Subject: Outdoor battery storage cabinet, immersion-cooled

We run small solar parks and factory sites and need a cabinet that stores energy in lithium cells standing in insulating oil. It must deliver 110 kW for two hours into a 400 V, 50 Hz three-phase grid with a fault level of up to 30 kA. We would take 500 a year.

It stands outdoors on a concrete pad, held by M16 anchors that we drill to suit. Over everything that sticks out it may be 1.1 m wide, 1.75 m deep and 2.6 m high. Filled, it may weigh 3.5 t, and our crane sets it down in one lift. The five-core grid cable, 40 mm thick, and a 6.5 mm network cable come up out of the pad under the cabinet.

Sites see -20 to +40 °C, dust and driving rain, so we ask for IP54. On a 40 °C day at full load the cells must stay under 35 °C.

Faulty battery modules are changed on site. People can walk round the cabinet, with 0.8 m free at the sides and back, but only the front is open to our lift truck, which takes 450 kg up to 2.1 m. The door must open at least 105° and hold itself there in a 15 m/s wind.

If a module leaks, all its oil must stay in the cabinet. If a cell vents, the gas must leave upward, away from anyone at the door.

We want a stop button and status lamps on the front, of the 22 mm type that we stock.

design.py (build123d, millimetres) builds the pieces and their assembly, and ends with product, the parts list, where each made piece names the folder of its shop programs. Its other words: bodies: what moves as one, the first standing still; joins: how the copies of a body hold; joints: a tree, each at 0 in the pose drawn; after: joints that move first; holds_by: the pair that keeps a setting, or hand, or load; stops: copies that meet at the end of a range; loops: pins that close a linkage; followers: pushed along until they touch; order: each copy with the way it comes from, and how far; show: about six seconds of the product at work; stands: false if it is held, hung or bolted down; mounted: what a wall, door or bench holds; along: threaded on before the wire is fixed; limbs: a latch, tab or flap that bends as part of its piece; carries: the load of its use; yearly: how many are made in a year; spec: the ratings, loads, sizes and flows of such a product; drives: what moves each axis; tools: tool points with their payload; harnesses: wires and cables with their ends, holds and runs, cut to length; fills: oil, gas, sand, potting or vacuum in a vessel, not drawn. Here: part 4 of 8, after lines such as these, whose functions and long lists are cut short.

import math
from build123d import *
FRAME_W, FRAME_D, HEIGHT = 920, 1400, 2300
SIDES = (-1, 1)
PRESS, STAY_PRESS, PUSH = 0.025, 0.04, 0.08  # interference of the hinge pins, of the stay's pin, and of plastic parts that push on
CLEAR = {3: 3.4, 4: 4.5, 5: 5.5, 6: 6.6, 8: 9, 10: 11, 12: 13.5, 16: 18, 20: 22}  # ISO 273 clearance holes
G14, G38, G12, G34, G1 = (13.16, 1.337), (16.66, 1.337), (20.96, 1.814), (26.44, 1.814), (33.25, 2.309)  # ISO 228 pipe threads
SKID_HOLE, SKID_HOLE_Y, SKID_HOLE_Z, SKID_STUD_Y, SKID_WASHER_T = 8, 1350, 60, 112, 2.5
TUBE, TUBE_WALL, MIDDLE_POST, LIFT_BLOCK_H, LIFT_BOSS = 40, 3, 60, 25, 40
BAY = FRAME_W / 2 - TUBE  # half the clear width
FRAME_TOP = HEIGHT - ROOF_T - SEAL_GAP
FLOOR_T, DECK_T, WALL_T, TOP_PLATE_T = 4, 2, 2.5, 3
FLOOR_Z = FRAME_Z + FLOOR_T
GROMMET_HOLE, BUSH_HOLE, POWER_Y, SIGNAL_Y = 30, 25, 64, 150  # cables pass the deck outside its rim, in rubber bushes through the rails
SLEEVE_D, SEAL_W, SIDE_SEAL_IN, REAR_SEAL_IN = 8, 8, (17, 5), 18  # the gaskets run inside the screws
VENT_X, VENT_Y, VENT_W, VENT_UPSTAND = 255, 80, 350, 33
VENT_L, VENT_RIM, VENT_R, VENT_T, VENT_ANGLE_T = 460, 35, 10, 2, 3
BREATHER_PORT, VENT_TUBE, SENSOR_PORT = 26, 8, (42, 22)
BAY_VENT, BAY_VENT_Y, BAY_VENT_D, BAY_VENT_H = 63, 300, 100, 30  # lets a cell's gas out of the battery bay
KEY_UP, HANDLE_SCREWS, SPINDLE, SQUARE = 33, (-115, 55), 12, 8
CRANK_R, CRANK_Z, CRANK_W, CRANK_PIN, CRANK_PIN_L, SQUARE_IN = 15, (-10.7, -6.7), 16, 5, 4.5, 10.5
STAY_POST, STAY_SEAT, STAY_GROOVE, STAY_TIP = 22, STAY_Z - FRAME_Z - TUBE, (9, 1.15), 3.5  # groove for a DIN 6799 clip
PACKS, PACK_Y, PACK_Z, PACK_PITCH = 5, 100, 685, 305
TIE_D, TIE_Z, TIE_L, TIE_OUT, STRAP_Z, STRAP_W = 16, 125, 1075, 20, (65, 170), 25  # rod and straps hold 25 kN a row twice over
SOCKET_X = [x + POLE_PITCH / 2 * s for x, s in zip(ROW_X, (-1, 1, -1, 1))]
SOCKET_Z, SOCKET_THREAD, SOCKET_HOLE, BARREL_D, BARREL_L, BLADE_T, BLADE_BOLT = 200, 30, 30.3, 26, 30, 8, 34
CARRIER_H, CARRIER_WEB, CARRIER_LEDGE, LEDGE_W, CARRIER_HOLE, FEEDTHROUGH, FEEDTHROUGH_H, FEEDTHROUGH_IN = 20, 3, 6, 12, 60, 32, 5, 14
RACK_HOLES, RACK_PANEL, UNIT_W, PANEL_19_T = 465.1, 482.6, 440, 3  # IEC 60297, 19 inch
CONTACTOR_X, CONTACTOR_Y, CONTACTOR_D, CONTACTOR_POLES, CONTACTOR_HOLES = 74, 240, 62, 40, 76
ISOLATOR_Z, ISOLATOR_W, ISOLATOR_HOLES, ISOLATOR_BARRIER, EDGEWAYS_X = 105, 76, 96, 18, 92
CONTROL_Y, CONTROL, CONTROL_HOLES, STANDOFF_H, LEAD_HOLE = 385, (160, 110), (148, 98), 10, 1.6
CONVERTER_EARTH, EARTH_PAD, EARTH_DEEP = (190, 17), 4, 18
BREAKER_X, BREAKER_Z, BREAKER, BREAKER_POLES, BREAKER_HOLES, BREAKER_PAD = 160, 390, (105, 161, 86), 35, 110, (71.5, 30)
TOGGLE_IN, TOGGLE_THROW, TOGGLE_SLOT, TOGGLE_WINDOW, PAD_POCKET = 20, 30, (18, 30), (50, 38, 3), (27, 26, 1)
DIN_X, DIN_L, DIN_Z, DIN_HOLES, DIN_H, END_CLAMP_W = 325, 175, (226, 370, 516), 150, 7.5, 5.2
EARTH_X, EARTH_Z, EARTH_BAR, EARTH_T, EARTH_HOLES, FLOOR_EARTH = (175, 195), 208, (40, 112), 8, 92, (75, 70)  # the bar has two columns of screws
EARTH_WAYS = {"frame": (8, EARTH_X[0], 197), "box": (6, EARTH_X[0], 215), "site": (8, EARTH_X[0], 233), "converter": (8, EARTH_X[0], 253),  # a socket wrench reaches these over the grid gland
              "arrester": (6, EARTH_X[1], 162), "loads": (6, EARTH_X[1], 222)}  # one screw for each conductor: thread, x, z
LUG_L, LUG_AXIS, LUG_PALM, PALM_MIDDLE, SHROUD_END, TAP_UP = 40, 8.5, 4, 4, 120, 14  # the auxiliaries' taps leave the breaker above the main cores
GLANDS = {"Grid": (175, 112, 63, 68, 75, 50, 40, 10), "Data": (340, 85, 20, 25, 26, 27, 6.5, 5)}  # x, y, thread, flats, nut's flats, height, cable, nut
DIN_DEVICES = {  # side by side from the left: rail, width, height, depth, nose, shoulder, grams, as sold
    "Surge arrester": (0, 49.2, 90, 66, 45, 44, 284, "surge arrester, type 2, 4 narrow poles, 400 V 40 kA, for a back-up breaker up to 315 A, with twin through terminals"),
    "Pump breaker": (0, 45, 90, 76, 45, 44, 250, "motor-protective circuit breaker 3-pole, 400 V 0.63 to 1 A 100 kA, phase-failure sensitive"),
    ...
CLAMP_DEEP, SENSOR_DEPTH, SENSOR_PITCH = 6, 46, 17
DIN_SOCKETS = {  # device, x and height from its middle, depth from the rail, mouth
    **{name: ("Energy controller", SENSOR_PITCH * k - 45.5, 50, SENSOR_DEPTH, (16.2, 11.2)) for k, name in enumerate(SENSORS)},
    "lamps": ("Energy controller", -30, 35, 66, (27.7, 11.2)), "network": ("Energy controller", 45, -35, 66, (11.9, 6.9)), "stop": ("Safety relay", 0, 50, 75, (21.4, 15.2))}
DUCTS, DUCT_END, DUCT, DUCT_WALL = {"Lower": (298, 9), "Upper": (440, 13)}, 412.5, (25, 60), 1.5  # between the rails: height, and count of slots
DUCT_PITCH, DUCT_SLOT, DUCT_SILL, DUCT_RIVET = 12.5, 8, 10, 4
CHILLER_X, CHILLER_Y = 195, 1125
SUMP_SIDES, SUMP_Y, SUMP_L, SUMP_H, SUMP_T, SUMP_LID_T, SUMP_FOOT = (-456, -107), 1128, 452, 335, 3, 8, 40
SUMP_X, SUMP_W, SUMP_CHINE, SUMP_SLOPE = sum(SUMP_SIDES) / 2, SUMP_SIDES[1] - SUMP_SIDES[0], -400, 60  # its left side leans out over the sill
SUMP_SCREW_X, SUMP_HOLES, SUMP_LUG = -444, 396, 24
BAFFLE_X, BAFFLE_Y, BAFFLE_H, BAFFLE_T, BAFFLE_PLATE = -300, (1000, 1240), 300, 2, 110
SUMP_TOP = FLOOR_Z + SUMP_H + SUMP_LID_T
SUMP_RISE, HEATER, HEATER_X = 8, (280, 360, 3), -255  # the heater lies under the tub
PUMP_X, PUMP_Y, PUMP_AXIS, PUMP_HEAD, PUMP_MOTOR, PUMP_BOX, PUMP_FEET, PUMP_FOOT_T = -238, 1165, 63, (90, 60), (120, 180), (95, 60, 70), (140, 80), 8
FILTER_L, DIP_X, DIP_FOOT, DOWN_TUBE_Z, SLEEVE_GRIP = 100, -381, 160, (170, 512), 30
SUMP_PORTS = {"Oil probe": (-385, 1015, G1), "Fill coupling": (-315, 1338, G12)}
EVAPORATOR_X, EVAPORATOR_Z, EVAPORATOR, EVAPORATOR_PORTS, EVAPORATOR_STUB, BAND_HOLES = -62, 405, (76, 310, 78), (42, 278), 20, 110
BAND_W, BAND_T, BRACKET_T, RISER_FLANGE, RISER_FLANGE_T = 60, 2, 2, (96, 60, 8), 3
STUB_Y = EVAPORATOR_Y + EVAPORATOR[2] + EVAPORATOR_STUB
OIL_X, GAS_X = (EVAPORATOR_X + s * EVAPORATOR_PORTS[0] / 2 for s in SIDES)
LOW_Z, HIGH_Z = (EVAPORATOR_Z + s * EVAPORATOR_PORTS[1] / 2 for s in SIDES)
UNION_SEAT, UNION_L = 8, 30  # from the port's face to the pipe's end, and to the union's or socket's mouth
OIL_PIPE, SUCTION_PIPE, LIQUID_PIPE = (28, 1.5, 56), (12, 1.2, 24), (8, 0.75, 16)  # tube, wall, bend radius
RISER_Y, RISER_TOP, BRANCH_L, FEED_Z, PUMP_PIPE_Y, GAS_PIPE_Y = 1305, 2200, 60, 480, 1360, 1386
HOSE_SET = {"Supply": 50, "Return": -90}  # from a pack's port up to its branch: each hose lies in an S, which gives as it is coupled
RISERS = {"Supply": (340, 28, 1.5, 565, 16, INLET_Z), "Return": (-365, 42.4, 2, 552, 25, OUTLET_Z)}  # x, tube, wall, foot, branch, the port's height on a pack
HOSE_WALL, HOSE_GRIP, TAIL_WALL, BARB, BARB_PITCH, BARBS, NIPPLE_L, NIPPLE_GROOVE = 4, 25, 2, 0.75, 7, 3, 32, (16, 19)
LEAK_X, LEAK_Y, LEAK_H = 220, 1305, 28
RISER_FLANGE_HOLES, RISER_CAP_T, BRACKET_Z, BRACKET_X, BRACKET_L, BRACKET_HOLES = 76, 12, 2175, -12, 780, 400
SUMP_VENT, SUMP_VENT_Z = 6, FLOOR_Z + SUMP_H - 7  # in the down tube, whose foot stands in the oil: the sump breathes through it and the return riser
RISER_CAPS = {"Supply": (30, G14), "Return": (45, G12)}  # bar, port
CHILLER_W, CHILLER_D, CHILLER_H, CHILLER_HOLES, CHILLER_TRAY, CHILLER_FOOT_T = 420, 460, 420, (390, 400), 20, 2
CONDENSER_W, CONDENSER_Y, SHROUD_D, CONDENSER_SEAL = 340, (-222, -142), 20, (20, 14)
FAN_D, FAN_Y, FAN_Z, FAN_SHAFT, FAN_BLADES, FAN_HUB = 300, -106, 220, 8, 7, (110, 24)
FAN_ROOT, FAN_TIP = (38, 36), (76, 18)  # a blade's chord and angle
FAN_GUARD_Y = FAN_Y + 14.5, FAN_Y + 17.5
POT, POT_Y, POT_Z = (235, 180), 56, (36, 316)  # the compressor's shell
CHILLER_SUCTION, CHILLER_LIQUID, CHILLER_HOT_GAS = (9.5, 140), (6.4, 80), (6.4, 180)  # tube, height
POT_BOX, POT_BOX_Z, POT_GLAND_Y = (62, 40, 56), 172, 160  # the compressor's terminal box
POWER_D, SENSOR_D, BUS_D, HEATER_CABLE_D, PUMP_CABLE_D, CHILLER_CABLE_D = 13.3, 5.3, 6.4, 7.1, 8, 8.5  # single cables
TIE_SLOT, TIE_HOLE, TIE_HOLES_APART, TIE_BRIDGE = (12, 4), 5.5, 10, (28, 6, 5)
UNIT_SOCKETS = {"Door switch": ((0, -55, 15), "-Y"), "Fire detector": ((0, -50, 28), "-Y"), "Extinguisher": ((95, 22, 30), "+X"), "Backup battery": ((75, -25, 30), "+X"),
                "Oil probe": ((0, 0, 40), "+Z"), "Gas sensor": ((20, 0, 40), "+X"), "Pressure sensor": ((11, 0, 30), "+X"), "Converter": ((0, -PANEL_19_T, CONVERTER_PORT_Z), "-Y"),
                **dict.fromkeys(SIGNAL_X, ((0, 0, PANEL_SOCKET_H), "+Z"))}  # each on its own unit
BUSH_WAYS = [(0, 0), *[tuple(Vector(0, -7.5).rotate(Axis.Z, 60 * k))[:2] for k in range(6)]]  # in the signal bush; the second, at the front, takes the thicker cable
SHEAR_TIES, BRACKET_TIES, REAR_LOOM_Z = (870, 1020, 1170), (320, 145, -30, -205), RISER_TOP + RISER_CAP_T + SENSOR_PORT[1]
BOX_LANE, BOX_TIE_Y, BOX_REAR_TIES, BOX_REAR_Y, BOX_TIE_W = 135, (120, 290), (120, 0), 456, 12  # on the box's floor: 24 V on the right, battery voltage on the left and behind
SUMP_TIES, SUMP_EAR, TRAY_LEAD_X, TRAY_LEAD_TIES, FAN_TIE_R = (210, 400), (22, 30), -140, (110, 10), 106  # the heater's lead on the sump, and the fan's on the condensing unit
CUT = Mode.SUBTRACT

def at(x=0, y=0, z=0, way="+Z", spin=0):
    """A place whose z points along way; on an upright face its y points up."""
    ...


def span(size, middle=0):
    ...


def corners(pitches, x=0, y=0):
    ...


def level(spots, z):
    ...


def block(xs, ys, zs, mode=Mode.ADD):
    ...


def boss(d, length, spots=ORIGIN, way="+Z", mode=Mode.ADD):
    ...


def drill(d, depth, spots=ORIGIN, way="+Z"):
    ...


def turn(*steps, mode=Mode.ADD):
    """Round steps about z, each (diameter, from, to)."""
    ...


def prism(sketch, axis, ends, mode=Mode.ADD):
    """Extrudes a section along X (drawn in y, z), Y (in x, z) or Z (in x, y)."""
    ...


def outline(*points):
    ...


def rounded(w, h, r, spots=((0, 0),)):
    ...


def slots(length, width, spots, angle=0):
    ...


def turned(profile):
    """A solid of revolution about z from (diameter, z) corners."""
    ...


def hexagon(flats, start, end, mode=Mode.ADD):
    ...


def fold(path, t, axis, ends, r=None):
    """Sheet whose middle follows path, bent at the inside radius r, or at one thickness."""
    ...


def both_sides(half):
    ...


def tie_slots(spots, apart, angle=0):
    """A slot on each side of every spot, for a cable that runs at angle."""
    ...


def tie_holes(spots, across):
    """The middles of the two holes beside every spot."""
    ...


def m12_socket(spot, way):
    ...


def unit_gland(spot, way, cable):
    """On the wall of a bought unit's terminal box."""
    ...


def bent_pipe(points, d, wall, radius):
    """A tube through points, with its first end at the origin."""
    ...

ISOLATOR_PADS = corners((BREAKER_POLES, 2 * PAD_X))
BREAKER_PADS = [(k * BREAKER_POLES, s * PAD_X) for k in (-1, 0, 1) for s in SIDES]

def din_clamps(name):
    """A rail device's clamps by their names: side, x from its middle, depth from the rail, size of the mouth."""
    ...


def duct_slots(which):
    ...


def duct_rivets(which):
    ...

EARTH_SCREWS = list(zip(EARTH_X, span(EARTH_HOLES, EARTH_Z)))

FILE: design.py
def make_duct(which):
    """Drawn with its cover on; it shares the cabinet's x."""
    (w, h), ends = DUCT, (DUCT_END - DUCT_PITCH * DUCTS[which][1], DUCT_END)
    with BuildPart() as duct:
        block(ends, span(w), (0, h))
        block(ends, span(w - 2 * DUCT_WALL), (DUCT_WALL, h - DUCT_WALL), CUT)
        for x in duct_slots(which):
            block(span(DUCT_SLOT, x), span(w), (DUCT_SILL, h - DUCT_WALL), CUT)
        boss(DUCT_RIVET + PUSH, WALL_T + 2, [(x, 0, 0) for x in duct_rivets(which)], "-Z")
    return duct.part


def moulded_case(w, pads):
    """A 250 A frame on its back, with a pocket over each terminal and the toggle's well."""
    _, h, d = BREAKER
    block(span(w), span(h), (0, d))
    prism(rounded(*PAD_POCKET, pads), "Z", (BREAKER_PAD[1], d), CUT)
    drill(8, 18, level(pads, BREAKER_PAD[1]), "-Z")
    block(*map(span, TOGGLE_SLOT), (d - TOGGLE_IN - 10, d), CUT)
    drill(6.1, 26, [(-13, 0, d - TOGGLE_IN)], "+X")


def cable_ways(y):
    """Through an end wall of the terminal housing: the cores' holes, each with a notch above it for a tap."""
    axis = BREAKER_PAD[1] + LUG_AXIS
    drill(16, 2, [(k * BREAKER_POLES, y - 1, axis) for k in (-1, 0, 1)], "+Y")
    prism(slots(TAP_UP + 7, 7, [(k * BREAKER_POLES, axis + TAP_UP / 2) for k in (-1, 0, 1)], 90), "Y", span(2, y), CUT)


def make_grid_breaker():
    w, h, d = BREAKER
    with BuildPart() as case:
        moulded_case(w, BREAKER_PADS)
        for s in SIDES:  # the terminal covers' clip-on bases, in whose half-round seats the cores are laid
            block(span(w), (s * h / 2, s * SHROUD_END), (0, 2))
            block(span(w), span(2, s * (SHROUD_END - 1)), (0, BREAKER_PAD[1] + LUG_AXIS))
            cable_ways(s * (SHROUD_END - 1))
        drill(5.4, d, level(corners((BREAKER_POLES, BREAKER_HOLES)), 0))
        drill(4, 10, level(corners((BREAKER_POLES, 2 * BREAKER_PAD[0])), d), "-Z")
    return case.part


def make_battery_isolator():
    _, h, d = BREAKER
    with BuildPart() as case:
        block(span(2), span(h + 2 * ISOLATOR_BARRIER), (0, d - TOGGLE_IN))  # barriers between the poles
        moulded_case(ISOLATOR_W, ISOLATOR_PADS)
        drill(5, 12, [(0, y, d) for y in span(ISOLATOR_HOLES)], "-Z")
    return case.part


def make_terminal_cover():
    """Shuts three lugs in and parts the phases; its end wall stops at the cores' axis, so that it goes on and off over the bolted cables. It shares the breaker's origin."""
    (w, h, d), axis = BREAKER, BREAKER_PAD[1] + LUG_AXIS
    with BuildPart() as cover:
        block(span(w), (BREAKER_HOLES / 2 + 5, SHROUD_END), (d, d + 2))
        for x in (*span(w - 2), *span(BREAKER_POLES)):
            block(span(2, x), (h / 2, SHROUD_END), (2, d))
        block(span(w), (SHROUD_END - 2, SHROUD_END), (axis, d))
        block(span(w), (SHROUD_END - 2, SHROUD_END), (0, axis), CUT)
        cable_ways(SHROUD_END - 1)
        boss(4 + PUSH, 8, [(x, BREAKER_PAD[0], d) for x in span(BREAKER_POLES)], "-Z")
    return cover.part


def make_breaker_toggle():
    with BuildPart() as toggle:
        boss(6, 25.8, [(-12.9, 0, 0)], "+X")
        prism(slots(48, 12, [(0, 18)], 90), "X", span(17.5))
    return toggle.part


def make_cable_lug(barrel, bore):
    """Its palm lies on z = 0, its barrel along +y, filled by the crimped strands."""
    with BuildPart() as lug:
        prism(rounded(barrel + 6, 28, 4, [(0, PALM_MIDDLE)]), "Z", (0, LUG_PALM))
        boss(barrel, 26, [(0, LUG_L, LUG_AXIS)], "-Y")
        drill(bore, 2, [(0, LUG_L, LUG_AXIS)], "-Y")
        drill(8.4, LUG_PALM)
    return lug.part


def make_earth_bar():
    """It shares the cabinet's x, and its y is the cabinet's z."""
    with BuildPart() as bar:
        prism(rounded(*EARTH_BAR, 2, [(sum(EARTH_X) / 2, EARTH_Z)]), "Z", (0, EARTH_T))
        drill(CLEAR[6], EARTH_T, level(EARTH_SCREWS, 0))
        for thread, x, z in EARTH_WAYS.values():
            drill(thread, EARTH_T, [(x, z, 0)])
    return bar.part


def make_din_rail():
    with BuildPart() as rail:
        fold(both_sides([(13, 0.5), (13, 7), (17.5, 7)]), 1, "X", span(DIN_L))  # IEC 60715, 35 x 7.5
        prism(slots(15, 5.3, [(25 * k, 0) for k in range(-3, 4)]), "Z", (0, 1), CUT)
    return rail.part


def din_foot(w, h, d):
    """A case on its foot for the IEC 60715 rail; z = 0 is the rail's back."""
    block(span(w), span(h), (2, DIN_H + d))
    block(span(w), span(32), (2, DIN_H), CUT)
    block(span(w), span(35.2), (DIN_H - 1.2, DIN_H), CUT)


def make_din_device(name):
    w, h, d, nose, shoulder = DIN_DEVICES[name][1:6]
    with BuildPart() as case:
        din_foot(w, h, shoulder)
        block(span(w), span(nose), (DIN_H, DIN_H + d))
        for side, x, depth, mouth in din_clamps(name).values():
            block(span(mouth, x), span(2 * CLAMP_DEEP, side * h / 2), span(mouth, DIN_H + depth), CUT)
        for device, x, y, depth, mouth in DIN_SOCKETS.values():
            if device == name:
                block(span(mouth[0], x), span(2 * CLAMP_DEEP, y), span(mouth[1], DIN_H + depth), CUT)
    return case.part


def make_end_clamp():
    with BuildPart() as clamp:
        din_foot(END_CLAMP_W, 48, 28)
        chamfer(clamp.edges().filter_by(Axis.X).group_by(Axis.Z)[-1], 8)
    return clamp.part


def make_gland(which):
    thread, flats, _, height, cable, nut = GLANDS[which][2:]
    with BuildPart() as gland:
        turn((thread, -FLOOR_T - nut - 1, height))
        fillet(gland.edges().sort_by(Axis.Z)[-1], thread / 8)
        hexagon(flats, 0, height / 4)
        hexagon(flats, 0.4 * height, 0.75 * height)
        turn((cable, -20, height), mode=CUT)
    return gland.part


def make_grommet(hole, bore, sheet, lip=3):
    with BuildPart() as grommet:
        turn((hole, 0, sheet), (hole + 2 * lip, sheet, sheet + 2))
        Cone(max(hole / 2 - 1, bore / 2 + 0.5), hole / 2 + 1.2, 4, align=(Align.CENTER, Align.CENTER, Align.MAX))
        fillet(grommet.edges().filter_by(GeomType.CIRCLE).group_by(SortBy.RADIUS)[-1], 0.8)
        turn((bore, -4, sheet + 2), mode=CUT)
    return grommet.part

def make_signal_bush():
    """Skins close the ways that aren't used."""
    with BuildPart() as bush:
        add(make_grommet(BUSH_HOLE, SENSOR_D, TUBE))
        drill(BUS_D, TUBE + 6, level(BUSH_WAYS[1:2], -4))
        drill(SENSOR_D, TUBE + 6, level(BUSH_WAYS[2:], -4))
    return bush.part


# ---------------------------------------------------------------- Oil plant

MOTOR_Y = -PUMP_HEAD[1] - PUMP_MOTOR[1] / 2
PUMP_HOLES, PUMP_INLET = corners(PUMP_FEET, 0, MOTOR_Y), (-PUMP_HEAD[0] / 2, -PUMP_HEAD[1] / 2, PUMP_AXIS)
PUMP_GLAND, HEATER_LEAD_Y = (17 - PUMP_BOX[0], MOTOR_Y + PUMP_BOX[1] / 2, PUMP_AXIS), 1280
INLET_X, DIP_Y = PUMP_X + PUMP_INLET[0], PUMP_Y + PUMP_INLET[1]
PIPE_Y = STUB_Y + UNION_SEAT
FEED_PORT = (EVAPORATOR_X - OIL_X, LOW_Z - EVAPORATOR_Z)
FILTER_END = PUMP_Y + FILTER_L
CHILLER_STUB_X, CHILLER_STUB_Y = CHILLER_W / 2 - 13, CHILLER_Y + CHILLER_D / 2 - 8
SUCTION_X, SUCTION_Z, LIQUID_X, LIQUID_Z = CHILLER_X + CHILLER_STUB_X, FLOOR_Z + CHILLER_SUCTION[1], CHILLER_X - CHILLER_STUB_X, FLOOR_Z + CHILLER_LIQUID[1]
FILTER_Z, FEED_X, FEED_TOP = SUMP_TOP + PUMP_AXIS, RISERS["Supply"][0], RISERS["Supply"][3] - 4
DIP_RUN = [(INLET_X - UNION_SEAT, DIP_Y, FILTER_Z), (DIP_X, DIP_Y, FILTER_Z), (DIP_X, DIP_Y, DIP_FOOT)]
PUMP_RUN = [(OIL_X, PIPE_Y, HIGH_Z), (OIL_X, PUMP_PIPE_Y, HIGH_Z), (PUMP_X, PUMP_PIPE_Y, FILTER_Z), (PUMP_X, FILTER_END + UNION_SEAT, FILTER_Z)]
FEED_RUN = [(OIL_X, PIPE_Y, LOW_Z), (OIL_X, RISER_Y, LOW_Z), (OIL_X, RISER_Y, FEED_Z), (FEED_X, RISER_Y, FEED_Z), (FEED_X, RISER_Y, FEED_TOP)]
SUCTION_RUN = [(GAS_X, PIPE_Y, HIGH_Z), (GAS_X, GAS_PIPE_Y, HIGH_Z), (SUCTION_X, GAS_PIPE_Y, HIGH_Z), (SUCTION_X, GAS_PIPE_Y, SUCTION_Z), (SUCTION_X, CHILLER_STUB_Y, SUCTION_Z)]
LIQUID_RUN = [(GAS_X, PIPE_Y, LOW_Z), (GAS_X, GAS_PIPE_Y, LOW_Z), (LIQUID_X, GAS_PIPE_Y, LIQUID_Z), (LIQUID_X, CHILLER_STUB_Y, LIQUID_Z)]


def sump_section():
    """The middle of the shell's sheet, from the cabinet's middle and the floor."""
    m, (left, right) = SUMP_T / 2, SUMP_SIDES
    knee = (SUMP_CHINE - left - m) * math.tan(math.radians(SUMP_SLOPE))
    return [(left + m, SUMP_H), (left + m, SUMP_RISE + m + knee), (SUMP_CHINE, SUMP_RISE + m), (right - m, SUMP_RISE + m), (right - m, SUMP_H)]


def make_sump_shell():
    with BuildPart() as shell:
        fold(sump_section(), SUMP_T, "Y", span(SUMP_L - 2 * SUMP_T))
    return shell.part


def make_sump_end(side):
    """The front (-1) or rear (1) end. Its foot turns in under the tub, and its lug on to the left sill, where its screw is reached from the side."""
    m, (left, right), sill = SUMP_T / 2, SUMP_SIDES, TUBE - FLOOR_T
    y, toe = side * (SUMP_L / 2 - m), side * (SUMP_L / 2 - SUMP_FOOT)
    with BuildPart() as end:
        block(SUMP_SIDES, span(SUMP_T, y), (sill + 3 * SUMP_T, SUMP_H))
        fold([(y, SUMP_H), (y, m), (toe, m)], SUMP_T, "X", (2 - BAY, right))
        fold([(y, SUMP_H), (y, sill + m), (toe, sill + m)], SUMP_T, "X", (left, left + SUMP_LUG))
        block((left + SUMP_LUG + SUMP_T, right), span(SUMP_T, y), (sill + 1, SUMP_H))
        drill(CLEAR[6], SUMP_T, [(SUMP_SCREW_X, side * SUMP_HOLES / 2, sill)])
        if side > 0:  # two ears hold the heater's plug between them
            prism(rounded(2 * SUMP_EAR[0], SUMP_EAR[1], 5, [(right, z - FLOOR_Z) for z in SUMP_TIES]), "Y", span(SUMP_T, y))
            prism(slots(*TIE_SLOT, [(right + 2 * SUMP_T, z - FLOOR_Z) for z in SUMP_TIES], 90), "Y", span(SUMP_T, y), CUT)
    return end.part


def make_sump_baffle():
    """Leads the returning oil round the whole tank, so that its air rises out. The plate round the dip tube's mouth keeps a vortex from forming."""
    m, (front, rear), dip, mouth = BAFFLE_T / 2, [y - SUMP_Y for y in BAFFLE_Y], DIP_Y - SUMP_Y, DIP_FOOT - FLOOR_Z
    wall, bottom, (_, knee, chine, *_) = SUMP_SIDES[0] + SUMP_T, SUMP_RISE + SUMP_T, sump_section()
    with BuildPart() as baffle:
        fold([(wall, rear), (BAFFLE_X, rear), (BAFFLE_X, front)], BAFFLE_T, "Z", (bottom, BAFFLE_H))
        prism(Pos(0, 2 * SUMP_T) * outline(knee, (knee[0], -knee[1]), tuple(2 * Vector(chine) - Vector(knee))[:2]), "Y", span(BAFFLE_T, rear), CUT)
        block(span(BAFFLE_T, BAFFLE_X), span(BAFFLE_PLATE + 4 * BAFFLE_T, dip), (bottom, mouth + 4 * BAFFLE_T), CUT)
        fold([(BAFFLE_X, BAFFLE_H), (BAFFLE_X, mouth + m), (SUMP_CHINE - SUMP_T, mouth + m)], BAFFLE_T, "Y", span(BAFFLE_PLATE, dip))
        drill(OIL_PIPE[0] + 2, BAFFLE_T, [(DIP_X, dip, mouth)])
    return baffle.part


def make_sump_lid():
    riser_x, riser, *_ = RISERS["Return"]
    holes = [(DIP_X, DIP_Y, OIL_PIPE[0] + 0.2), (riser_x, RISER_Y, riser + 0.2), *[(PUMP_X + x, PUMP_Y + y, 6) for x, y in PUMP_HOLES],
             *[(x, y, thread[0]) for x, y, thread in SUMP_PORTS.values()]]
    with BuildPart() as lid:
        prism(rounded(SUMP_W + 6, SUMP_L + 6, 3), "Z", (0, SUMP_LID_T))
        for x, y, d in holes:
            drill(d, SUMP_LID_T, [(x - SUMP_X, y - SUMP_Y, 0)])
    return lid.part


def make_dip_tube():
    return bent_pipe(DIP_RUN, *OIL_PIPE)


def make_down_tube():
    """Ends short of the return riser, so that the sump lifts over the sill with the riser in place."""
    (_, d, wall, *_), (foot, top) = RISERS["Return"], DOWN_TUBE_Z
    with BuildPart() as tube:
        turn((d, 0, top - foot))
        turn((d - 2 * wall, 0, top - foot), mode=CUT)
        drill(SUMP_VENT, d, [(0, 0, SUMP_VENT_Z - foot)], "+X")
    return tube.part


def make_return_sleeve():
    _, d, _, foot, *_ = RISERS["Return"]
    length = foot - DOWN_TUBE_Z[1] + 2 * SLEEVE_GRIP
    with BuildPart() as hose:
        turn((d + 2 * HOSE_WALL, 0, length))
        for z in (SLEEVE_GRIP / 2, length - SLEEVE_GRIP / 2):  # the clips and their ears
            turn((d + 2 * HOSE_WALL + 1.6, *span(7, z)))
            block(span(8), (0, d / 2 + HOSE_WALL + 4), span(7, z))
        turn((d, 0, length), mode=CUT)
    return hose.part


def make_oil_heater():
    w, length, t = HEATER
    with BuildPart() as mat:
        prism(rounded(w, length, 10), "Z", (-t, 0))
        block((w / 2 - 25, w / 2), span(25, HEATER_LEAD_Y - SUMP_Y), (0.5 - SUMP_RISE, 0))  # the lead's moulded root
    return mat.part


def make_oil_pump():
    """The origin is on the sump's lid, under the outlet, which faces +y; the inlet faces -x."""
    (head, deep), (reach, box_l, box_h) = PUMP_HEAD, PUMP_BOX
    with BuildPart() as pump:
        boss(*PUMP_MOTOR, [(0, -deep, PUMP_AXIS)], "-Y")
        fillet(pump.edges().sort_by(Axis.Y)[0], 8)
        prism(rounded(head, head, 20, [(0, PUMP_AXIS)]), "Y", (-deep, 0))
        block((-reach, 0), span(box_l, MOTOR_Y), span(box_h, PUMP_AXIS))  # terminal box
        block(span(28, PUMP_GLAND[0]), span(box_l - 6, MOTOR_Y), span(box_h - 6, PUMP_AXIS), CUT)
        unit_gland(PUMP_GLAND, "+Y", PUMP_CABLE_D)
        prism(rounded(PUMP_FEET[0] + 20, PUMP_FEET[1] + 20, 6, [(0, MOTOR_Y)]), "Z", (0, PUMP_FOOT_T))
        block(span(head), span(PUMP_FEET[1], MOTOR_Y), (0, PUMP_AXIS))
        drill(7, PUMP_FOOT_T, level(PUMP_HOLES, 0))
        for port, way, depth in (((0, 0, PUMP_AXIS), "-Y", deep / 2 + 12), (PUMP_INLET, "+X", head / 2)):
            drill(20 if way == "-Y" else 19, depth, [port], way)
            drill(G34[0], 15, [port], way)
    return pump.part


def make_oil_filter():
    """Oil passes along z; the can stands along +y."""
    with BuildPart() as body:
        turn((G34[0], -12, 0))
        hexagon(41, 0, FILTER_L)
        boss(76, 120, [(0, 20, FILTER_L / 2)], "+Y")
        fillet(body.edges().sort_by(Axis.Y)[-1], 8)
        turn((19, -12, FILTER_L), (G34[0], FILTER_L - 15, FILTER_L), mode=CUT)
    return body.part


def make_screw_in_unit(thread, flats, head, stem, bore=0):
    """A bought unit that screws into a port: head and stem are (diameter, length)."""
    with BuildPart() as unit:
        hexagon(flats, 0, 12)
        turn((thread[0], -12, 0), (head[0], 12, head[1]), (stem[0], -stem[1], 0))
        if bore:
            turn((bore, -stem[1], 10), mode=CUT)
    return unit.part


def make_oil_probe():
    with BuildPart() as probe:
        add(make_screw_in_unit(G1, 41, (24, 40), (6, SUMP_H - 80)))
        turn((22, 10 - SUMP_H, 80 - SUMP_H))
        m12_socket(*UNIT_SOCKETS["Oil probe"])
    return probe.part


def make_pressure_sensor():
    with BuildPart() as sensor:
        add(make_screw_in_unit(G14, 22, (22, 52), (11, 12), 3.5))
        boss(16, 8, [UNIT_SOCKETS["Pressure sensor"][0]], "-X")
        m12_socket(*UNIT_SOCKETS["Pressure sensor"])
    return sensor.part


def make_gas_sensor():
    with BuildPart() as sensor:
        add(make_screw_in_unit(G12, 27, (40, 55), (16, 14)))
        boss(VENT_TUBE + 6, SENSOR_PORT[0], [(0, 0, SENSOR_PORT[1])], "-Y")
        turn((10, -14, SENSOR_PORT[1] + 5), mode=CUT)
        drill(VENT_TUBE, SENSOR_PORT[0], [(0, 0, SENSOR_PORT[1])], "-Y")
        boss(16, 8, [UNIT_SOCKETS["Gas sensor"][0]], "-X")
        m12_socket(*UNIT_SOCKETS["Gas sensor"])
    return sensor.part


def make_evaporator():
    w, h, t = EVAPORATOR
    with BuildPart() as stack:
        prism(rounded(w, h, 16), "Z", (0, t))
        boss(G34[0], EVAPORATOR_STUB, level(corners(EVAPORATOR_PORTS), t))
        boss(OIL_PIPE[0] + 3, EVAPORATOR_STUB + UNION_L, [(*FEED_PORT, t)])  # the oil outlet, where no spanner reaches, is a brazing socket
        drill(OIL_PIPE[0] + 0.1, UNION_L, [(*FEED_PORT, t + EVAPORATOR_STUB + UNION_SEAT)])
        drill(19.5, t + EVAPORATOR_STUB, level(corners(EVAPORATOR_PORTS), 6))
        for x in span(EVAPORATOR_PORTS[0]):
            block(span(16, x), span(EVAPORATOR_PORTS[1]), (8, t - 8), CUT)
    return stack.part


def make_evaporator_band():
    m, x = BAND_T / 2, EVAPORATOR[0] / 2 + BAND_T + 1.2
    with BuildPart() as band:
        fold(both_sides([(x, EVAPORATOR[2] + m), (x, m), (BAND_HOLES / 2 + 10, m)]), BAND_T, "Y", span(BAND_W))
        drill(CLEAR[6], BAND_T, [(u, 0, 0) for u in span(BAND_HOLES)])
    return band.part


def make_union(pipe, male=False):
    """G3/4 to tube; z = 0 is the port's face."""
    with BuildPart() as union:
        hexagon(32, 0 if male else -14, UNION_SEAT)
        turn((pipe + 6, UNION_SEAT, UNION_L))
        turn((G34[0], -14, 0), mode=Mode.ADD if male else CUT)
        turn((min(pipe - 2, 19), -14, UNION_SEAT), (pipe, UNION_SEAT, UNION_L), mode=CUT)
    return union.part


def make_expansion_valve():
    with BuildPart() as valve:
        add(make_union(LIQUID_PIPE[0]))
        boss(8, 20, [(0, 5, 20)], "+Y")
        boss(22, 10, [(0, 25, 20)], "+Y")  # diaphragm head
    return valve.part


def make_pipe_coupling():
    with BuildPart() as coupling:
        turn((OIL_PIPE[0] + 5, -24, 24))
        turn((OIL_PIPE[0], -24, -2), (OIL_PIPE[0] - 3, -2, 2), (OIL_PIPE[0], 2, 24), mode=CUT)
    return coupling.part


def make_pump_pipe():
    return bent_pipe(PUMP_RUN, *OIL_PIPE)


def make_feed_pipe():
    return bent_pipe(FEED_RUN, *OIL_PIPE)


def make_suction_pipe():
    return bent_pipe(SUCTION_RUN, *SUCTION_PIPE)


def make_liquid_pipe():
    return bent_pipe(LIQUID_RUN, *LIQUID_PIPE)


def branch_heights(which):
    foot, _, port = RISERS[which][3:]
    return [PACK_Z + PACK_PITCH * k + port + HOSE_SET[which] - foot for k in range(PACKS)]


def make_riser(which):
    """Its holes face +x."""
    _, d, wall, foot, branch, _ = RISERS[which]
    with BuildPart() as riser:
        turn((d, 0, RISER_TOP - foot))
        turn((d - 2 * wall, 0, RISER_TOP - foot), mode=CUT)
        drill(branch, d, [(0, 0, z) for z in branch_heights(which)], "+X")
    return riser.part


def branch_profile(which):
    """The outside of a hose tail as (diameter, z) corners from its tip; z = 0 is the riser's axis."""
    _, d, wall, _, bore, _ = RISERS[which]
    root = math.floor(math.sqrt((d / 2 - wall) ** 2 - (bore / 2) ** 2))
    barb = ((2 * BARB, 3), (2 * BARB, 4), (0, 5.5), (0, BARB_PITCH))
    return [(bore - 1, BRANCH_L), *[(bore + rise, BRANCH_L - BARB_PITCH * k - back) for k in range(BARBS) for rise, back in barb][:-1], (bore, root)]


def make_branch(which):
    """A hose tail that is let into the riser."""
    outside, inside = branch_profile(which), RISERS[which][4] - 2 * TAIL_WALL
    with BuildPart() as tail:
        turned([*outside, (inside, outside[-1][1]), (inside, BRANCH_L)])
    return tail.part


def make_leak_sensor():
    """Stands on its pot magnet, with the prism just above the deck."""
    with BuildPart() as sensor:
        turn((32, 0, 7))
        prism(slots(56, 24, [(16, 0)]), "Z", (7, LEAK_H))
        with Locations((30, 0, 4)):
            Cone(0.5, 6, 6)
    return sensor.part


def make_riser_cap(which):
    d, port = RISER_CAPS[which]
    with BuildPart() as cap:
        turn((d, 0, RISER_CAP_T))
        drill(port[0], RISER_CAP_T)
    return cap.part


def make_riser_flange(which):
    with BuildPart() as flange:
        prism(rounded(*RISER_FLANGE), "Z", (0, RISER_FLANGE_T))
        drill(RISERS[which][1] + 0.2, RISER_FLANGE_T)
        drill(CLEAR[5], RISER_FLANGE_T, [(x, 0, 0) for x in span(RISER_FLANGE_HOLES)])
    return flange.part


def make_riser_bracket():
    """Steadies both risers from the rear top rail; the origin is its heel."""
    m, reach, up = BRACKET_T / 2, RISER_Y - FRAME_D + TUBE, FRAME_TOP - TUBE / 2 - BRACKET_Z
    with BuildPart() as bracket:
        fold([(reach - 32, m), (-m, m), (-m, up + 12)], BRACKET_T, "X", span(BRACKET_L))
        drill(CLEAR[6], BRACKET_T, [(x, 0, up) for x in span(BRACKET_HOLES)], "-Y")
        prism(tie_slots([(x - BRACKET_X, REAR_LOOM_Z - BRACKET_Z) for x in BRACKET_TIES], BOX_TIE_W), "Y", (-BRACKET_T, 0), CUT)
        for which, (cap, _) in RISER_CAPS.items():
            drill(cap + 0.5, BRACKET_T, [(RISERS[which][0] - BRACKET_X, reach, 0)])
    return bracket.part


def chiller_line(points, d):
    with BuildPart() as pipe:
        with BuildLine() as path:
            FilletPolyline(*points, radius=12)
        with BuildSketch(Plane(path.line @ 0, z_dir=path.line % 0)):
            Circle(d / 2)
        sweep(path=path.line)
    return pipe.part


def chiller_compressor():
    (a, b), (low, high) = POT, POT_Z
    with BuildPart() as compressor:
        with BuildSketch(Plane((0, POT_Y, low))):
            Ellipse(a / 2, b / 2)
        extrude(amount=high - low)
        fillet(compressor.edges().group_by(Axis.Z)[0] + compressor.edges().group_by(Axis.Z)[-1], 32)
        with BuildSketch(Plane((0, POT_Y, low + 88))):  # the weld between the two shells
            Ellipse(a / 2 + 3, b / 2 + 3)
        extrude(amount=5)
        block(span(a - 10), span(b - 10, POT_Y), (low - 3, low))
        boss(20, low - CHILLER_TRAY + 2, level(corners((a - 32, b - 32), 0, POT_Y), CHILLER_TRAY))  # rubber feet
        block(span(POT_BOX[0]), span(POT_BOX[1], POT_Y + b / 2 + 6), span(POT_BOX[2], POT_BOX_Z))  # terminal box
        fillet(compressor.faces().sort_by(Axis.Y)[-1].edges(), 4)
        block(span(POT_BOX[0] - 6), span(18, POT_GLAND_Y), span(POT_BOX[2] - 6, POT_BOX_Z), CUT)
        unit_gland((POT_BOX[0] / 2, POT_GLAND_Y, POT_BOX_Z), "+X", CHILLER_CABLE_D)
    return compressor.part


def make_chiller_frame():
    """Air passes along +y: condenser, fan, compressor."""
    t, (front, rear), guard = CHILLER_FOOT_T, CONDENSER_Y, FAN_GUARD_Y
    foot, edge, ring = CHILLER_W / 2, CONDENSER_W / 2 + 10, rear + SHROUD_D - 1.5
    with BuildPart() as unit:
        prism(outline(*both_sides([(edge - t, CHILLER_TRAY - t), (edge - t, 0), (foot, 0), (foot, t), (edge, t), (edge, CHILLER_TRAY)])), "Y", span(CHILLER_D))
        drill(8.5, t, level(corners(CHILLER_HOLES), 0))
        drill(TIE_HOLE, t, tie_holes([(TRAY_LEAD_X, y, CHILLER_TRAY) for y in TRAY_LEAD_TIES], "X"), "-Z")
        block(span(CONDENSER_W), (front, rear + SHROUD_D), (CHILLER_TRAY, CHILLER_H))
        block(span(CONDENSER_W - 3), (rear, ring), (CHILLER_TRAY + 1.5, CHILLER_H - 1.5), CUT)
        with Locations((0, front, FAN_Z)), GridLocations(6, 1, CONDENSER_W // 6 - 3, 1):  # fins
            Box(3, 8, CHILLER_H - CHILLER_TRAY - 2 * CONDENSER_SEAL[0], mode=CUT)
        with Locations(*[at(x, front + y, z, "-Y") for x in span(CONDENSER_W) for y in (20, 60) for z in range(55, CHILLER_H - 20, 50)]):
            Torus(12.5, 4.7)  # the tube's return bends
        boss(FAN_D + 11, guard[0] - ring, [(0, ring, FAN_Z)], "+Y")
        drill(FAN_D + 8, guard[0] - ring, [(0, ring, FAN_Z)], "+Y")
        for d in range(FAN_D - 10, FAN_HUB[0] + 10, -22):  # the guard's rings
            boss(d, 2, [(0, guard[1], FAN_Z)], "-Y")
            drill(d - 4, 2, [(0, guard[1], FAN_Z)], "-Y")
        with Locations(*[at(0, sum(guard) / 2, FAN_Z, "+Y", 45 * s) for s in SIDES]):  # the motor's bracket
            Box(FAN_D + 10, 14, 3)
        boss(FAN_HUB[0], 50, [(0, guard[0], FAN_Z)], "+Y")
        boss(FAN_SHAFT, 28, [(0, guard[0], FAN_Z)], "-Y")
        add(chiller_compressor())
    return unit.part


def fan_blade():
    with BuildPart() as blade:
        for d, (chord, angle) in ((FAN_HUB[0] - 12, FAN_ROOT), (FAN_D + 2, FAN_TIP)):
            with BuildSketch(Plane.YZ.offset(d / 2)):
                Rectangle(chord, 1.5, rotation=angle)
        loft()
    return blade.part


def make_chiller_fan():
    (hub, high), blade = FAN_HUB, fan_blade()
    with BuildPart() as fan:
        turn((hub, *span(high)))
        with PolarLocations(0, FAN_BLADES):
            add(blade)
        turn((FAN_D, -high, high), mode=Mode.INTERSECT)
        turn((hub - 4, -high / 2, high / 2 - 2), mode=CUT)
        turn((20, *span(high)))
        turn((FAN_SHAFT + 0.2, *span(high)), mode=CUT)
    return fan.part


def make_chiller_pipes():
    side, pot, coil, back = CHILLER_STUB_X, POT[0] / 2, (-CONDENSER_W / 2, sum(CONDENSER_Y) / 2), CHILLER_D / 2
    runs = {CHILLER_HOT_GAS: [(-pot, POT_Y), (-side, POT_Y), (-side, coil[1]), coil],
            CHILLER_LIQUID: [coil, (-side, coil[1]), (-side, back)],
            CHILLER_SUCTION: [(pot, POT_Y), (side, POT_Y), (side, back)]}
    with BuildPart() as pipes:
        for (d, z), points in runs.items():
            add(chiller_line(level(points, z), d))
        boss(20, 90, [(-side, POT_Y - 65, CHILLER_LIQUID[1])], "+Y")  # drier
    return pipes.part


# ---------------------------------------------------------------- Fasteners

def make_screw(standard, d, length):
    """The head bears on z = 0 (a countersunk one ends there); the shank points down."""
    key = {3: 2.5, 4: 3, 5: 4, 6: 5, 8: 6, 10: 8, 12: 10}.get(d)
    with BuildPart() as screw:
        turn((d, -length, 0))
        if standard == "ISO4762":
            turn(({3: 5.5, 4: 7, 5: 8.5, 6: 10, 8: 13, 10: 16, 12: 18}[d], 0, d))
            hexagon(key, 0.45 * d, d, CUT)
        elif standard == "ISO7380":
            r, h = {4: 3.8, 5: 4.75, 6: 5.25, 8: 7, 10: 8.75}[d], 0.55 * d
            with BuildSketch(Plane.XZ):
                with BuildLine():
                    Polyline((0.4 * d, h), (0, h), (0, 0), (r, 0), (r, 0.15 * h))
                    RadiusArc((r, 0.15 * h), (0.4 * d, h), -r)
                make_face()
            revolve(axis=Axis.Z)
            hexagon({4: 2.5, 5: 3, 6: 4, 8: 5, 10: 6}[d], 0.4 * h, h, CUT)
        elif standard == "ISO10642":
            Cone(d / 2, 1.12 * d, 0.62 * d, align=(Align.CENTER, Align.CENTER, Align.MAX))
            hexagon(0.6 * d, -0.44 * d, 0, CUT)
        elif standard == "ISO4017":
            flats, h = {6: (10, 4), 8: (13, 5.3), 20: (30, 12.5)}[d]
            hexagon(flats, 0, h)
        else:  # M8 with a flange, or with its conical washer drawn flat
            turn((18, 0, 2))
            hexagon(13, 2, {"DIN6921": 8.1, "DIN6900": 7.3}[standard])
    return screw.part


def make_skid_screw():
    with BuildPart() as screw:
        add(make_screw("ISO4762", 12, 30))
        turn((24, -SKID_WASHER_T, 0))
    return screw.part


def make_sleeved_screw(length, sleeve):
    """Its sleeve seats on the frame, so that the screw is tight when the gasket is squeezed by a third, however the frame waves."""
    with BuildPart() as screw:
        add(make_screw("ISO7380", 6, length))
        turn((13.6, 0, 1.2), (SLEEVE_D, -sleeve, 0))
    return screw.part


def make_nut(d, flats, height, flange=0):
    with BuildPart() as nut:
        hexagon(flats, 0, height)
        if flange:
            turn((flange, 0, height / 5))
        turn((d, 0, height), mode=CUT)
    return nut.part


def make_round(d, start, end, bore=0):
    """Pins, studs, rods and standoffs."""
    with BuildPart() as pin:
        turn((d, start, end))
        if bore:
            turn((bore, start, end), mode=CUT)
    return pin.part


def make_stay_clip():
    with BuildPart() as clip:
        turn((18.5, 0, 1.1))
        turn((STAY_GROOVE[0], 0, 1.1), mode=CUT)
        block((0, 10), span(7.6), (0, 1.1), CUT)
    return clip.part


# ---------------------------------------------------------------- List of pieces

STEEL, SHEET, GALVANISED, STAINLESS, COPPER = "mild steel S235", "steel DC01", "galvanised steel DX51D", "stainless steel 304", "copper ETP"
TANK, PROFILE, LINK = "aluminium 5052-H32", "aluminium 6063-T6", "aluminium 1350"
GREY, ZINC, ORANGE = "#c4c5c6 paint", "zinc steel", "#f26a1b plastic"
STOP = "emergency stop button 22 mm, 40 mm head, twist release, 2 NC"
HANDLE = "keyed swing handle 211 x 28 with sealed stainless spindle, 8 square, IP65"
SWITCH = "limit switch 31 wide, plunger, 1 NC 1 NO, 240 V 3 A, M12"
GRID_BREAKER = "moulded-case circuit breaker with toggle and 24 V shunt trip, 3 poles, 690 V 250 A 36 kA"
ISOLATOR = "moulded-case switch-disconnector with toggle, 2 poles, non-polarised, 1000 V DC 250 A, front fixing, with late-make early-break auxiliary contact"
CHILLER = "condensing unit R410A with 3000 rpm EC fan motor for ducted air, 230 V 2250 W, 24 cm3"  # about 5.3 kW of cooling at 10 C evaporating; the 350 W fan gives 0.41 m3/s at 240 Pa


def made(material=STEEL, finish=GREY):
    return {"material": material, "finish": finish}


def bought(name, material, finish, grams, *threads):
    return {"bought": name, "material": material, "finish": finish, "grams": grams, **({"threads": list(threads)} if threads else {})}


def male(d, pitch, start, end, x=0, y=0):
    return {"male": True, "d": d, "pitch": pitch, "from": [x, y, start], "to": [x, y, end]}


def female(*sizes):
    return {**male(*sizes), "male": False}


BLADE_THREAD, *SERVICE_THREADS = ({"male": False, "d": 8, "pitch": 1.25, "from": [x, BLADE_T / 2, -BLADE_BOLT], "to": [x, -BLADE_T / 2, -BLADE_BOLT]} for x in (0, *SOCKET_X[1:3]))
EARTH_THREAD = {**BLADE_THREAD, **{end: [CONVERTER_EARTH[0], y - PANEL_19_T - EARTH_PAD, CONVERTER_EARTH[1]] for end, y in (("from", 0), ("to", EARTH_DEEP))}}
PUMP_THREADS = [{"male": False, "d": G34[0], "pitch": G34[1], "from": list(port), "to": list(Vector(port) + Vector(inward))} for port, inward in (((0, 0, PUMP_AXIS), (0, -15)), (PUMP_INLET, (15, 0)))]
BREAKER_THREADS, ISOLATOR_THREADS = ([female(8, 1.25, BREAKER_PAD[1], BREAKER_PAD[1] - 16, *pad) for pad in pads] for pads in (BREAKER_PADS, ISOLATOR_PADS))
ISOLATOR_INSERTS = [female(5, 0.8, BREAKER[2], BREAKER[2] - 12, 0, y) for y in span(ISOLATOR_HOLES)]

PIECES = {
    # Skids and frame
    "Skid": made(STEEL, "black paint"),
    "Earth stud": bought("earthing weld stud M6 x 20, ISO 13918", STAINLESS, "stainless", 4, male(6, 1, 2, 20)),
    "Earth nut": {"bought": "ISO4032 M6", "finish": "stainless"},
    "Air apron": made(STEEL, "black paint"),
    "Sole end bar": made(),
    "Sole side bar": made(),
    "Sole cross tube": made(),
    "Corner post": made(),
    "Hinge post": made(),
    "Middle post": made(),
    "Lifting block": made(),
    "End rail": made(),
    "Front sill": made(),

    "Front top rail": made(),
    "Rear top rail": made(),
    "Rear deck rail": made(),
    "Rear brace": made(),
    "Shear panel": made(),
    "Side rail": made(),
    "Cable rail": made(),
    "Left sill": made(),
    "Right sill": made(),
    "Long rail": made(),
    "Roof beam": made(),
    "Floor": made(),
    "Front filter mat": made("foam", "dark grey foam"),
    "Deck": made(),
    "Left bay wall": made(),
    "Right bay wall": made(),
    "Bay slide": made(),
    "Converter shelf": made(),
    "Air baffle": made(),
    "Flap sheet": made("silicone", "red rubber"),
    "Bulkhead": made(),
    "Condenser seal": made("foam", "black foam"),
    "Pack shelf": made(),
    "Cable tray": made(),
    "Tie strip": made(),
    "Top plate": made(),
    "Cable grommet": {**bought("snap-in cable grommet for a 30 mm hole, bore 17.5, 2 to 2.5 mm sheet", "rubber EPDM", "black rubber", 4), "flexible": True},
    "Power bush": {**bought("snap-in sealing grommet for a 25 mm hole 40 deep, one cable of 13 to 14 mm", "rubber NBR", "black rubber", 20), "flexible": True},
    "Loom bush": {**bought("snap-in sealing grommet for a 10 mm hole 40 deep, one loom of 8.4 mm", "rubber NBR", "black rubber", 4), "flexible": True},
    "Signal bush": {**bought("snap-in sealing grommet for a 25 mm hole 40 deep, six cables of 5.3 mm and one of 6.4", "rubber NBR", "black rubber", 22), "flexible": True},
    # Skin
    "Side panel": made(SHEET),
    "Side gasket": made("foam", "black foam"),
    "Side insulation": made("foam", "grey foam"),
    "Side liner": made(GALVANISED, ZINC),
    "Short panel": made(SHEET),
    "Short gasket": made("foam", "black foam"),
    "Short insulation": made("foam", "grey foam"),
    "Short liner": made(GALVANISED, ZINC),
    "Intake panel": made(SHEET),
    "Intake gasket": made("foam", "black foam"),
    "Intake frame": made(SHEET),
    "Intake filter mat": made("foam", "dark grey foam"),
    "Rear insulation": made("foam", "grey foam"),
    "Rear liner": made(GALVANISED, ZINC),
    "Outlet frame": made(SHEET),
    "Rear filter mat": made("foam", "dark grey foam"),
    "Lower rear cover": made(SHEET),
    "Upper rear cover": made(SHEET),
    "Cover rib": made(),
    "Cover hook": made(),
    "Cover handle": made(),
    "Rear lip": made(GALVANISED, ZINC),
    "Corner lip": made(GALVANISED, ZINC),
    "Lower rear gasket": made("foam", "black foam"),
    "Upper rear gasket": made("foam", "black foam"),
    "Roof": made(SHEET),
    "Roof gasket": made("foam", "black foam"),
    "Roof insulation": made("foam", "grey foam"),
    "Roof rail": made(),
    "Rail plug": bought("end plug for tube 25 x 15 x 1.5", "HDPE", "black plastic", 2),
    "Relief panel": bought(f"explosion relief panel {VENT_W} x {VENT_L}, opens at 0.05 bar", STAINLESS, "stainless", 1700),
    "Vent angle": made(),
    "Vent wedge": made(),
    "Breather": bought("membrane breather M20 x 1.5 with push-in port for 8 mm tube", "PA6", "grey plastic", 25, male(20, 1.5, 0, -14)),
    "Bay vent": bought("one-way vent valve M63 x 1.5 with rain cap, opens at 5 mbar", "PA6", "grey plastic", 90, male(BAY_VENT, 1.5, 0, -14)),
    # Door
    "Door": made(SHEET),
    "Door stile": made(),
    "Door rib": made(),
    "Door seal rib": made(),
    "Door beam": made("structural steel S355"),
    "Lamp bar": made(),
    "Door lip": made(SHEET),
    "Door gasket": made("foam", "black foam"),
    "Stop recess": made(STAINLESS, "stainless"),
    "Stop button body": bought(STOP, "PA6", "red plastic", 14, male(22, 1.5, -0.5, -13)),
    "Stop button head": bought(STOP, "PA6", "#f5404e plastic", 14),
    "Stop button contacts": bought(STOP, "PA6", "grey plastic", 28),
    "Lamp": bought("indicator lamp 22 mm, LED, 24 V 0.5 W, tall smoked lens, IP65", "PC", "#484848 plastic", 22, male(22, 1.5, 0, -27)),
    "Device nut": bought("fixing ring M22 x 1.5", "PA6", "black plastic", 2, female(22, 1.5, 0, 5)),
    "Hinge leaf": made(STAINLESS),
    "Hinge lug": made(STAINLESS),
    "Hinge pin": made(STAINLESS, "stainless"),
    "Handle housing": bought(HANDLE, "zinc", GREY, 260, *[female(4, 0.7, 0, 5, 0, y) for y in HANDLE_SCREWS]),
    "Handle spindle": bought(HANDLE, STAINLESS, GREY, 22, female(5, 0.8, -SQUARE_IN, 2)),
    "Handle lever": bought(HANDLE, "zinc", GREY, 150),
    "Handle lock": bought(HANDLE, "zinc", GREY, 16),
    "Latch cam": made("alloy steel 42CrMo4", ZINC),
    "Upper latch rod": made(STEEL, ZINC),
    "Lower latch rod": made(STEEL, ZINC),
    "Rod channel": made(),
    "Rod guide": made(STAINLESS),
    "Rod keeper": made("structural steel S355"),
    "Stay post": made(),
    "Stay arm": made(STEEL, ZINC),
    "Stay pin": made("stainless steel 303", "stainless"),
    "Stay catch": made("stainless steel 303", "stainless"),
    "Stay track": made(),
    "Stay clip": {"bought": "DIN6799 9"},
    "Switch striker": made(),
    "Door switch": bought(SWITCH, "PA6-GF30", "red plastic", 90),
    "Door switch plunger": bought(SWITCH, STAINLESS, "steel", 8),
    # Packs
    "Pack tub": made(TANK, "aluminium"),
    "Pack front": made(TANK, "aluminium"),
    "Pack rear": made(TANK, "aluminium"),
    "Pack rim": made(TANK, "aluminium"),
    "Pack runner": made(PROFILE, "aluminium"),
    "Pack bearer": made(PROFILE, "aluminium"),
    "Sparge tube": made(PROFILE, "aluminium"),
    "Weir": made(TANK, "aluminium"),
    "Pack gasket": made("foam", "black foam"),
    "Pack lid": made(TANK, "aluminium"),
    "Relief valve": bought("snap-in pack relief valve with FKM seal for a 30 mm hole, opens at 40 mbar", "PA6", "black plastic", 16),
    "Cell": bought("prismatic cell 3.2 V 314 Ah, 173.9 x 71.7 x 204.6", "aluminium", "blue plastic", 5358),
    "Separator": made("PA6-GF30 V0", "white plastic"),
    "Swell pad": made("foam", "black foam"),
    "Front end plate": made(PROFILE, "aluminium"),
    "Rear end plate": made(PROFILE, "aluminium"),
    "Strap": bought("hard stainless strapping 25 x 1, tensioned and seam welded", "stainless spring steel 301", "stainless", 700),
    "Tie rod": {"bought": f"ROD M{TIE_D}x{TIE_L}"},  # class 8.8
    "Sense board": made("FR4", "green plastic"),
    "Cell link": made(LINK, "aluminium"),
    "Cross link": made(LINK, "aluminium"),
    "Minus bar": made(LINK, "nickel"),
    "Plus bar": made(LINK, "nickel"),
    "Link cover": made("GPO-3 laminate", "#a83a2e plastic"),
    "Power socket": bought("sealed battery socket 1500 V 250 A, M30 bulkhead, plated M8 blade", "copper in PA6-GF30 V0", ORANGE, 120, male(SOCKET_THREAD, 1.5, 0, -18), BLADE_THREAD),
    "Socket nut": bought("bulkhead nut M30 x 1.5", "brass", "nickel", 24, female(SOCKET_THREAD, 1.5, 0, 7)),
    "Power plug": bought("latching battery plug 1500 V 250 A, angled, 70 mm2, coded for its pole", "copper in PA6-GF30 V0", ORANGE, 110),
    "Service socket": bought("sealed base for a service disconnect 1500 V 250 A, two M30 bulkheads, plated M8 blades", "copper in PA6-GF30 V0", ORANGE, 250,
                             *[male(SOCKET_THREAD, 1.5, 0, -18, x) for x in SOCKET_X[1:3]], *SERVICE_THREADS),
    "Service plug": bought("service disconnect plug with fuse 1000 V DC 250 A 50 kA", "copper in PA6-GF30 V0", ORANGE, 850),
    "Sense feedthrough": bought("oil-tight feedthrough, potted round 76 leads, M32 x 1.5", "PBT-GF30 V0", "black plastic", 35, male(FEEDTHROUGH, 1.5, 0, -FEEDTHROUGH_IN)),
    "Monitor carrier": made(PROFILE, "aluminium"),
    "Monitor board": made("FR4", "green plastic"),
    "Monitor cover": made("PC-ABS V0", "black plastic"),
    "Inlet coupling": bought("self-sealing quick-coupling nipple G3/8, FKM", STAINLESS, "stainless", 60, male(*G38, 0, -7.5)),
    "Outlet coupling": bought("self-sealing quick-coupling nipple G3/4, FKM", STAINLESS, "stainless", 100, male(*G34, 0, -7.5)),
    # High-voltage box, converter, distribution, fire protection
    "Box tray": made(SHEET, ZINC),
    "Box front": made(SHEET, ZINC),
    "Box lid": made(SHEET, ZINC),
    "Battery bar": made(COPPER, "tin"),
    "Fuse bar": made(COPPER, "tin"),
    "Minus contactor bar": made(COPPER, "tin"),
    "Plus contactor bar": made(COPPER, "tin"),
    "Minus output bar": made(COPPER, "tin"),
    "Plus output bar": made(COPPER, "tin"),
    "Battery isolator": bought(ISOLATOR, "BMC", "light grey plastic", 1100, *ISOLATOR_THREADS, *ISOLATOR_INSERTS),
    "Isolator toggle": bought(ISOLATOR, "BMC", "red plastic", 17),
    "Shunt": bought("current shunt 300 A 75 mV with sense socket", "copper", "copper", 190),
    "Main fuse": bought("battery fuse 1000 V DC 250 A 50 kA, bolted tags", "copper and ceramic", "white plastic", 480),
    "Fuse post": bought("standoff insulator 60 high M8", "BMC", "red plastic", 100, female(8, 1.25, 0, 16), female(8, 1.25, 60, 44)),
    "Main contactor": bought("sealed DC contactor 1000 V 250 A, coil 24 V 4 W", "copper in PBT-GF30 V0", "black plastic", 430, *[female(8, 1.25, 60, 45, 0, y) for y in span(CONTACTOR_POLES)]),
    "Hall sensor": bought("Hall current sensor 300 A, pushes on a bar 25 x 3", "PBT-GF30 V0", "blue plastic", 60),
    "Precharge relay": bought("precharge relay 1000 V DC 20 A, coil 24 V 3 W", "PBT-GF30 V0", "black plastic", 140),
    "Precharge resistor": bought("aluminium-clad precharge resistor 100 ohm, 2 kJ pulse", "aluminium", "gold", 130),
    "Control board": made("FR4", "green plastic"),
    "Standoff": {"bought": f"STANDOFF M3x{STANDOFF_H}"},
    "Signal socket": bought("panel connector M12, 5 pins, male, solder cups, M20 x 1", "brass", "nickel", 30, male(20, 1, 0, -10)),
    "Bus socket": bought("panel connector M12, 5 pins, female, solder cups, M20 x 1", "brass", "nickel", 30, male(20, 1, 0, -10)),
    "Converter": bought("power conversion module 125 kW, 650 to 950 V DC, 400 V AC, 19 inch 5 U, with fans", "steel", "dark grey paint", 68000, EARTH_THREAD),
    "Mounting plate": made(GALVANISED, ZINC),
    "Grid breaker": bought(GRID_BREAKER, "BMC", "dark grey plastic", 1350, *BREAKER_THREADS),
    "Breaker toggle": bought(GRID_BREAKER, "BMC", "black plastic", 17),
    "Terminal cover": bought("push-on terminal cover IP20 with phase barriers and end wall, 3 poles at 35", "PC", "clear", 65),
    "Cable lug": bought("compression cable lug 70 mm2, M8", "copper", "tin", 40),
    "Earth bar": made(COPPER, "tin"),
    "Device rail": bought(f"DIN rail 35 x 7.5, slotted, {DIN_L} long", "steel", ZINC, 55),
    "End clamp": bought("end clip for DIN rail 35, 5.2 wide", "PA6", "grey plastic", 5),
    **{name: bought(sizes[-1], "PA6-GF30 V0", "light grey plastic", sizes[-2]) for name, sizes in DIN_DEVICES.items()},
    **{f"{which} duct": bought(f"slotted wiring duct 25 x 60 with cover and two push rivets, {DUCT_PITCH * count:g} long", "PC-ABS V0", "grey plastic", 3 * count) for which, (_, count) in DUCTS.items()},
    "Grid gland": bought("cable gland M63 x 1.5 for a 40 mm cable, IP68", "PA6", "light grey plastic", 143, male(63, 1.5, 0, -15)),
    "Data gland": bought("cable gland M20 x 1.5 for a 6.5 mm cable, IP68", "PA6", "light grey plastic", 13, male(20, 1.5, 0, -10)),
    "Locknut M63": bought("gland locknut M63 x 1.5", "PA6", "light grey plastic", 21, female(63, 1.5, 0, 10)),
    "Locknut M20": bought("gland locknut M20 x 1.5", "PA6", "light grey plastic", 2, female(20, 1.5, 0, 5)),
    "Fire detector": bought("smoke, heat, hydrogen and carbon monoxide detector 24 V 1 W", "ABS V0", "white plastic", 160),
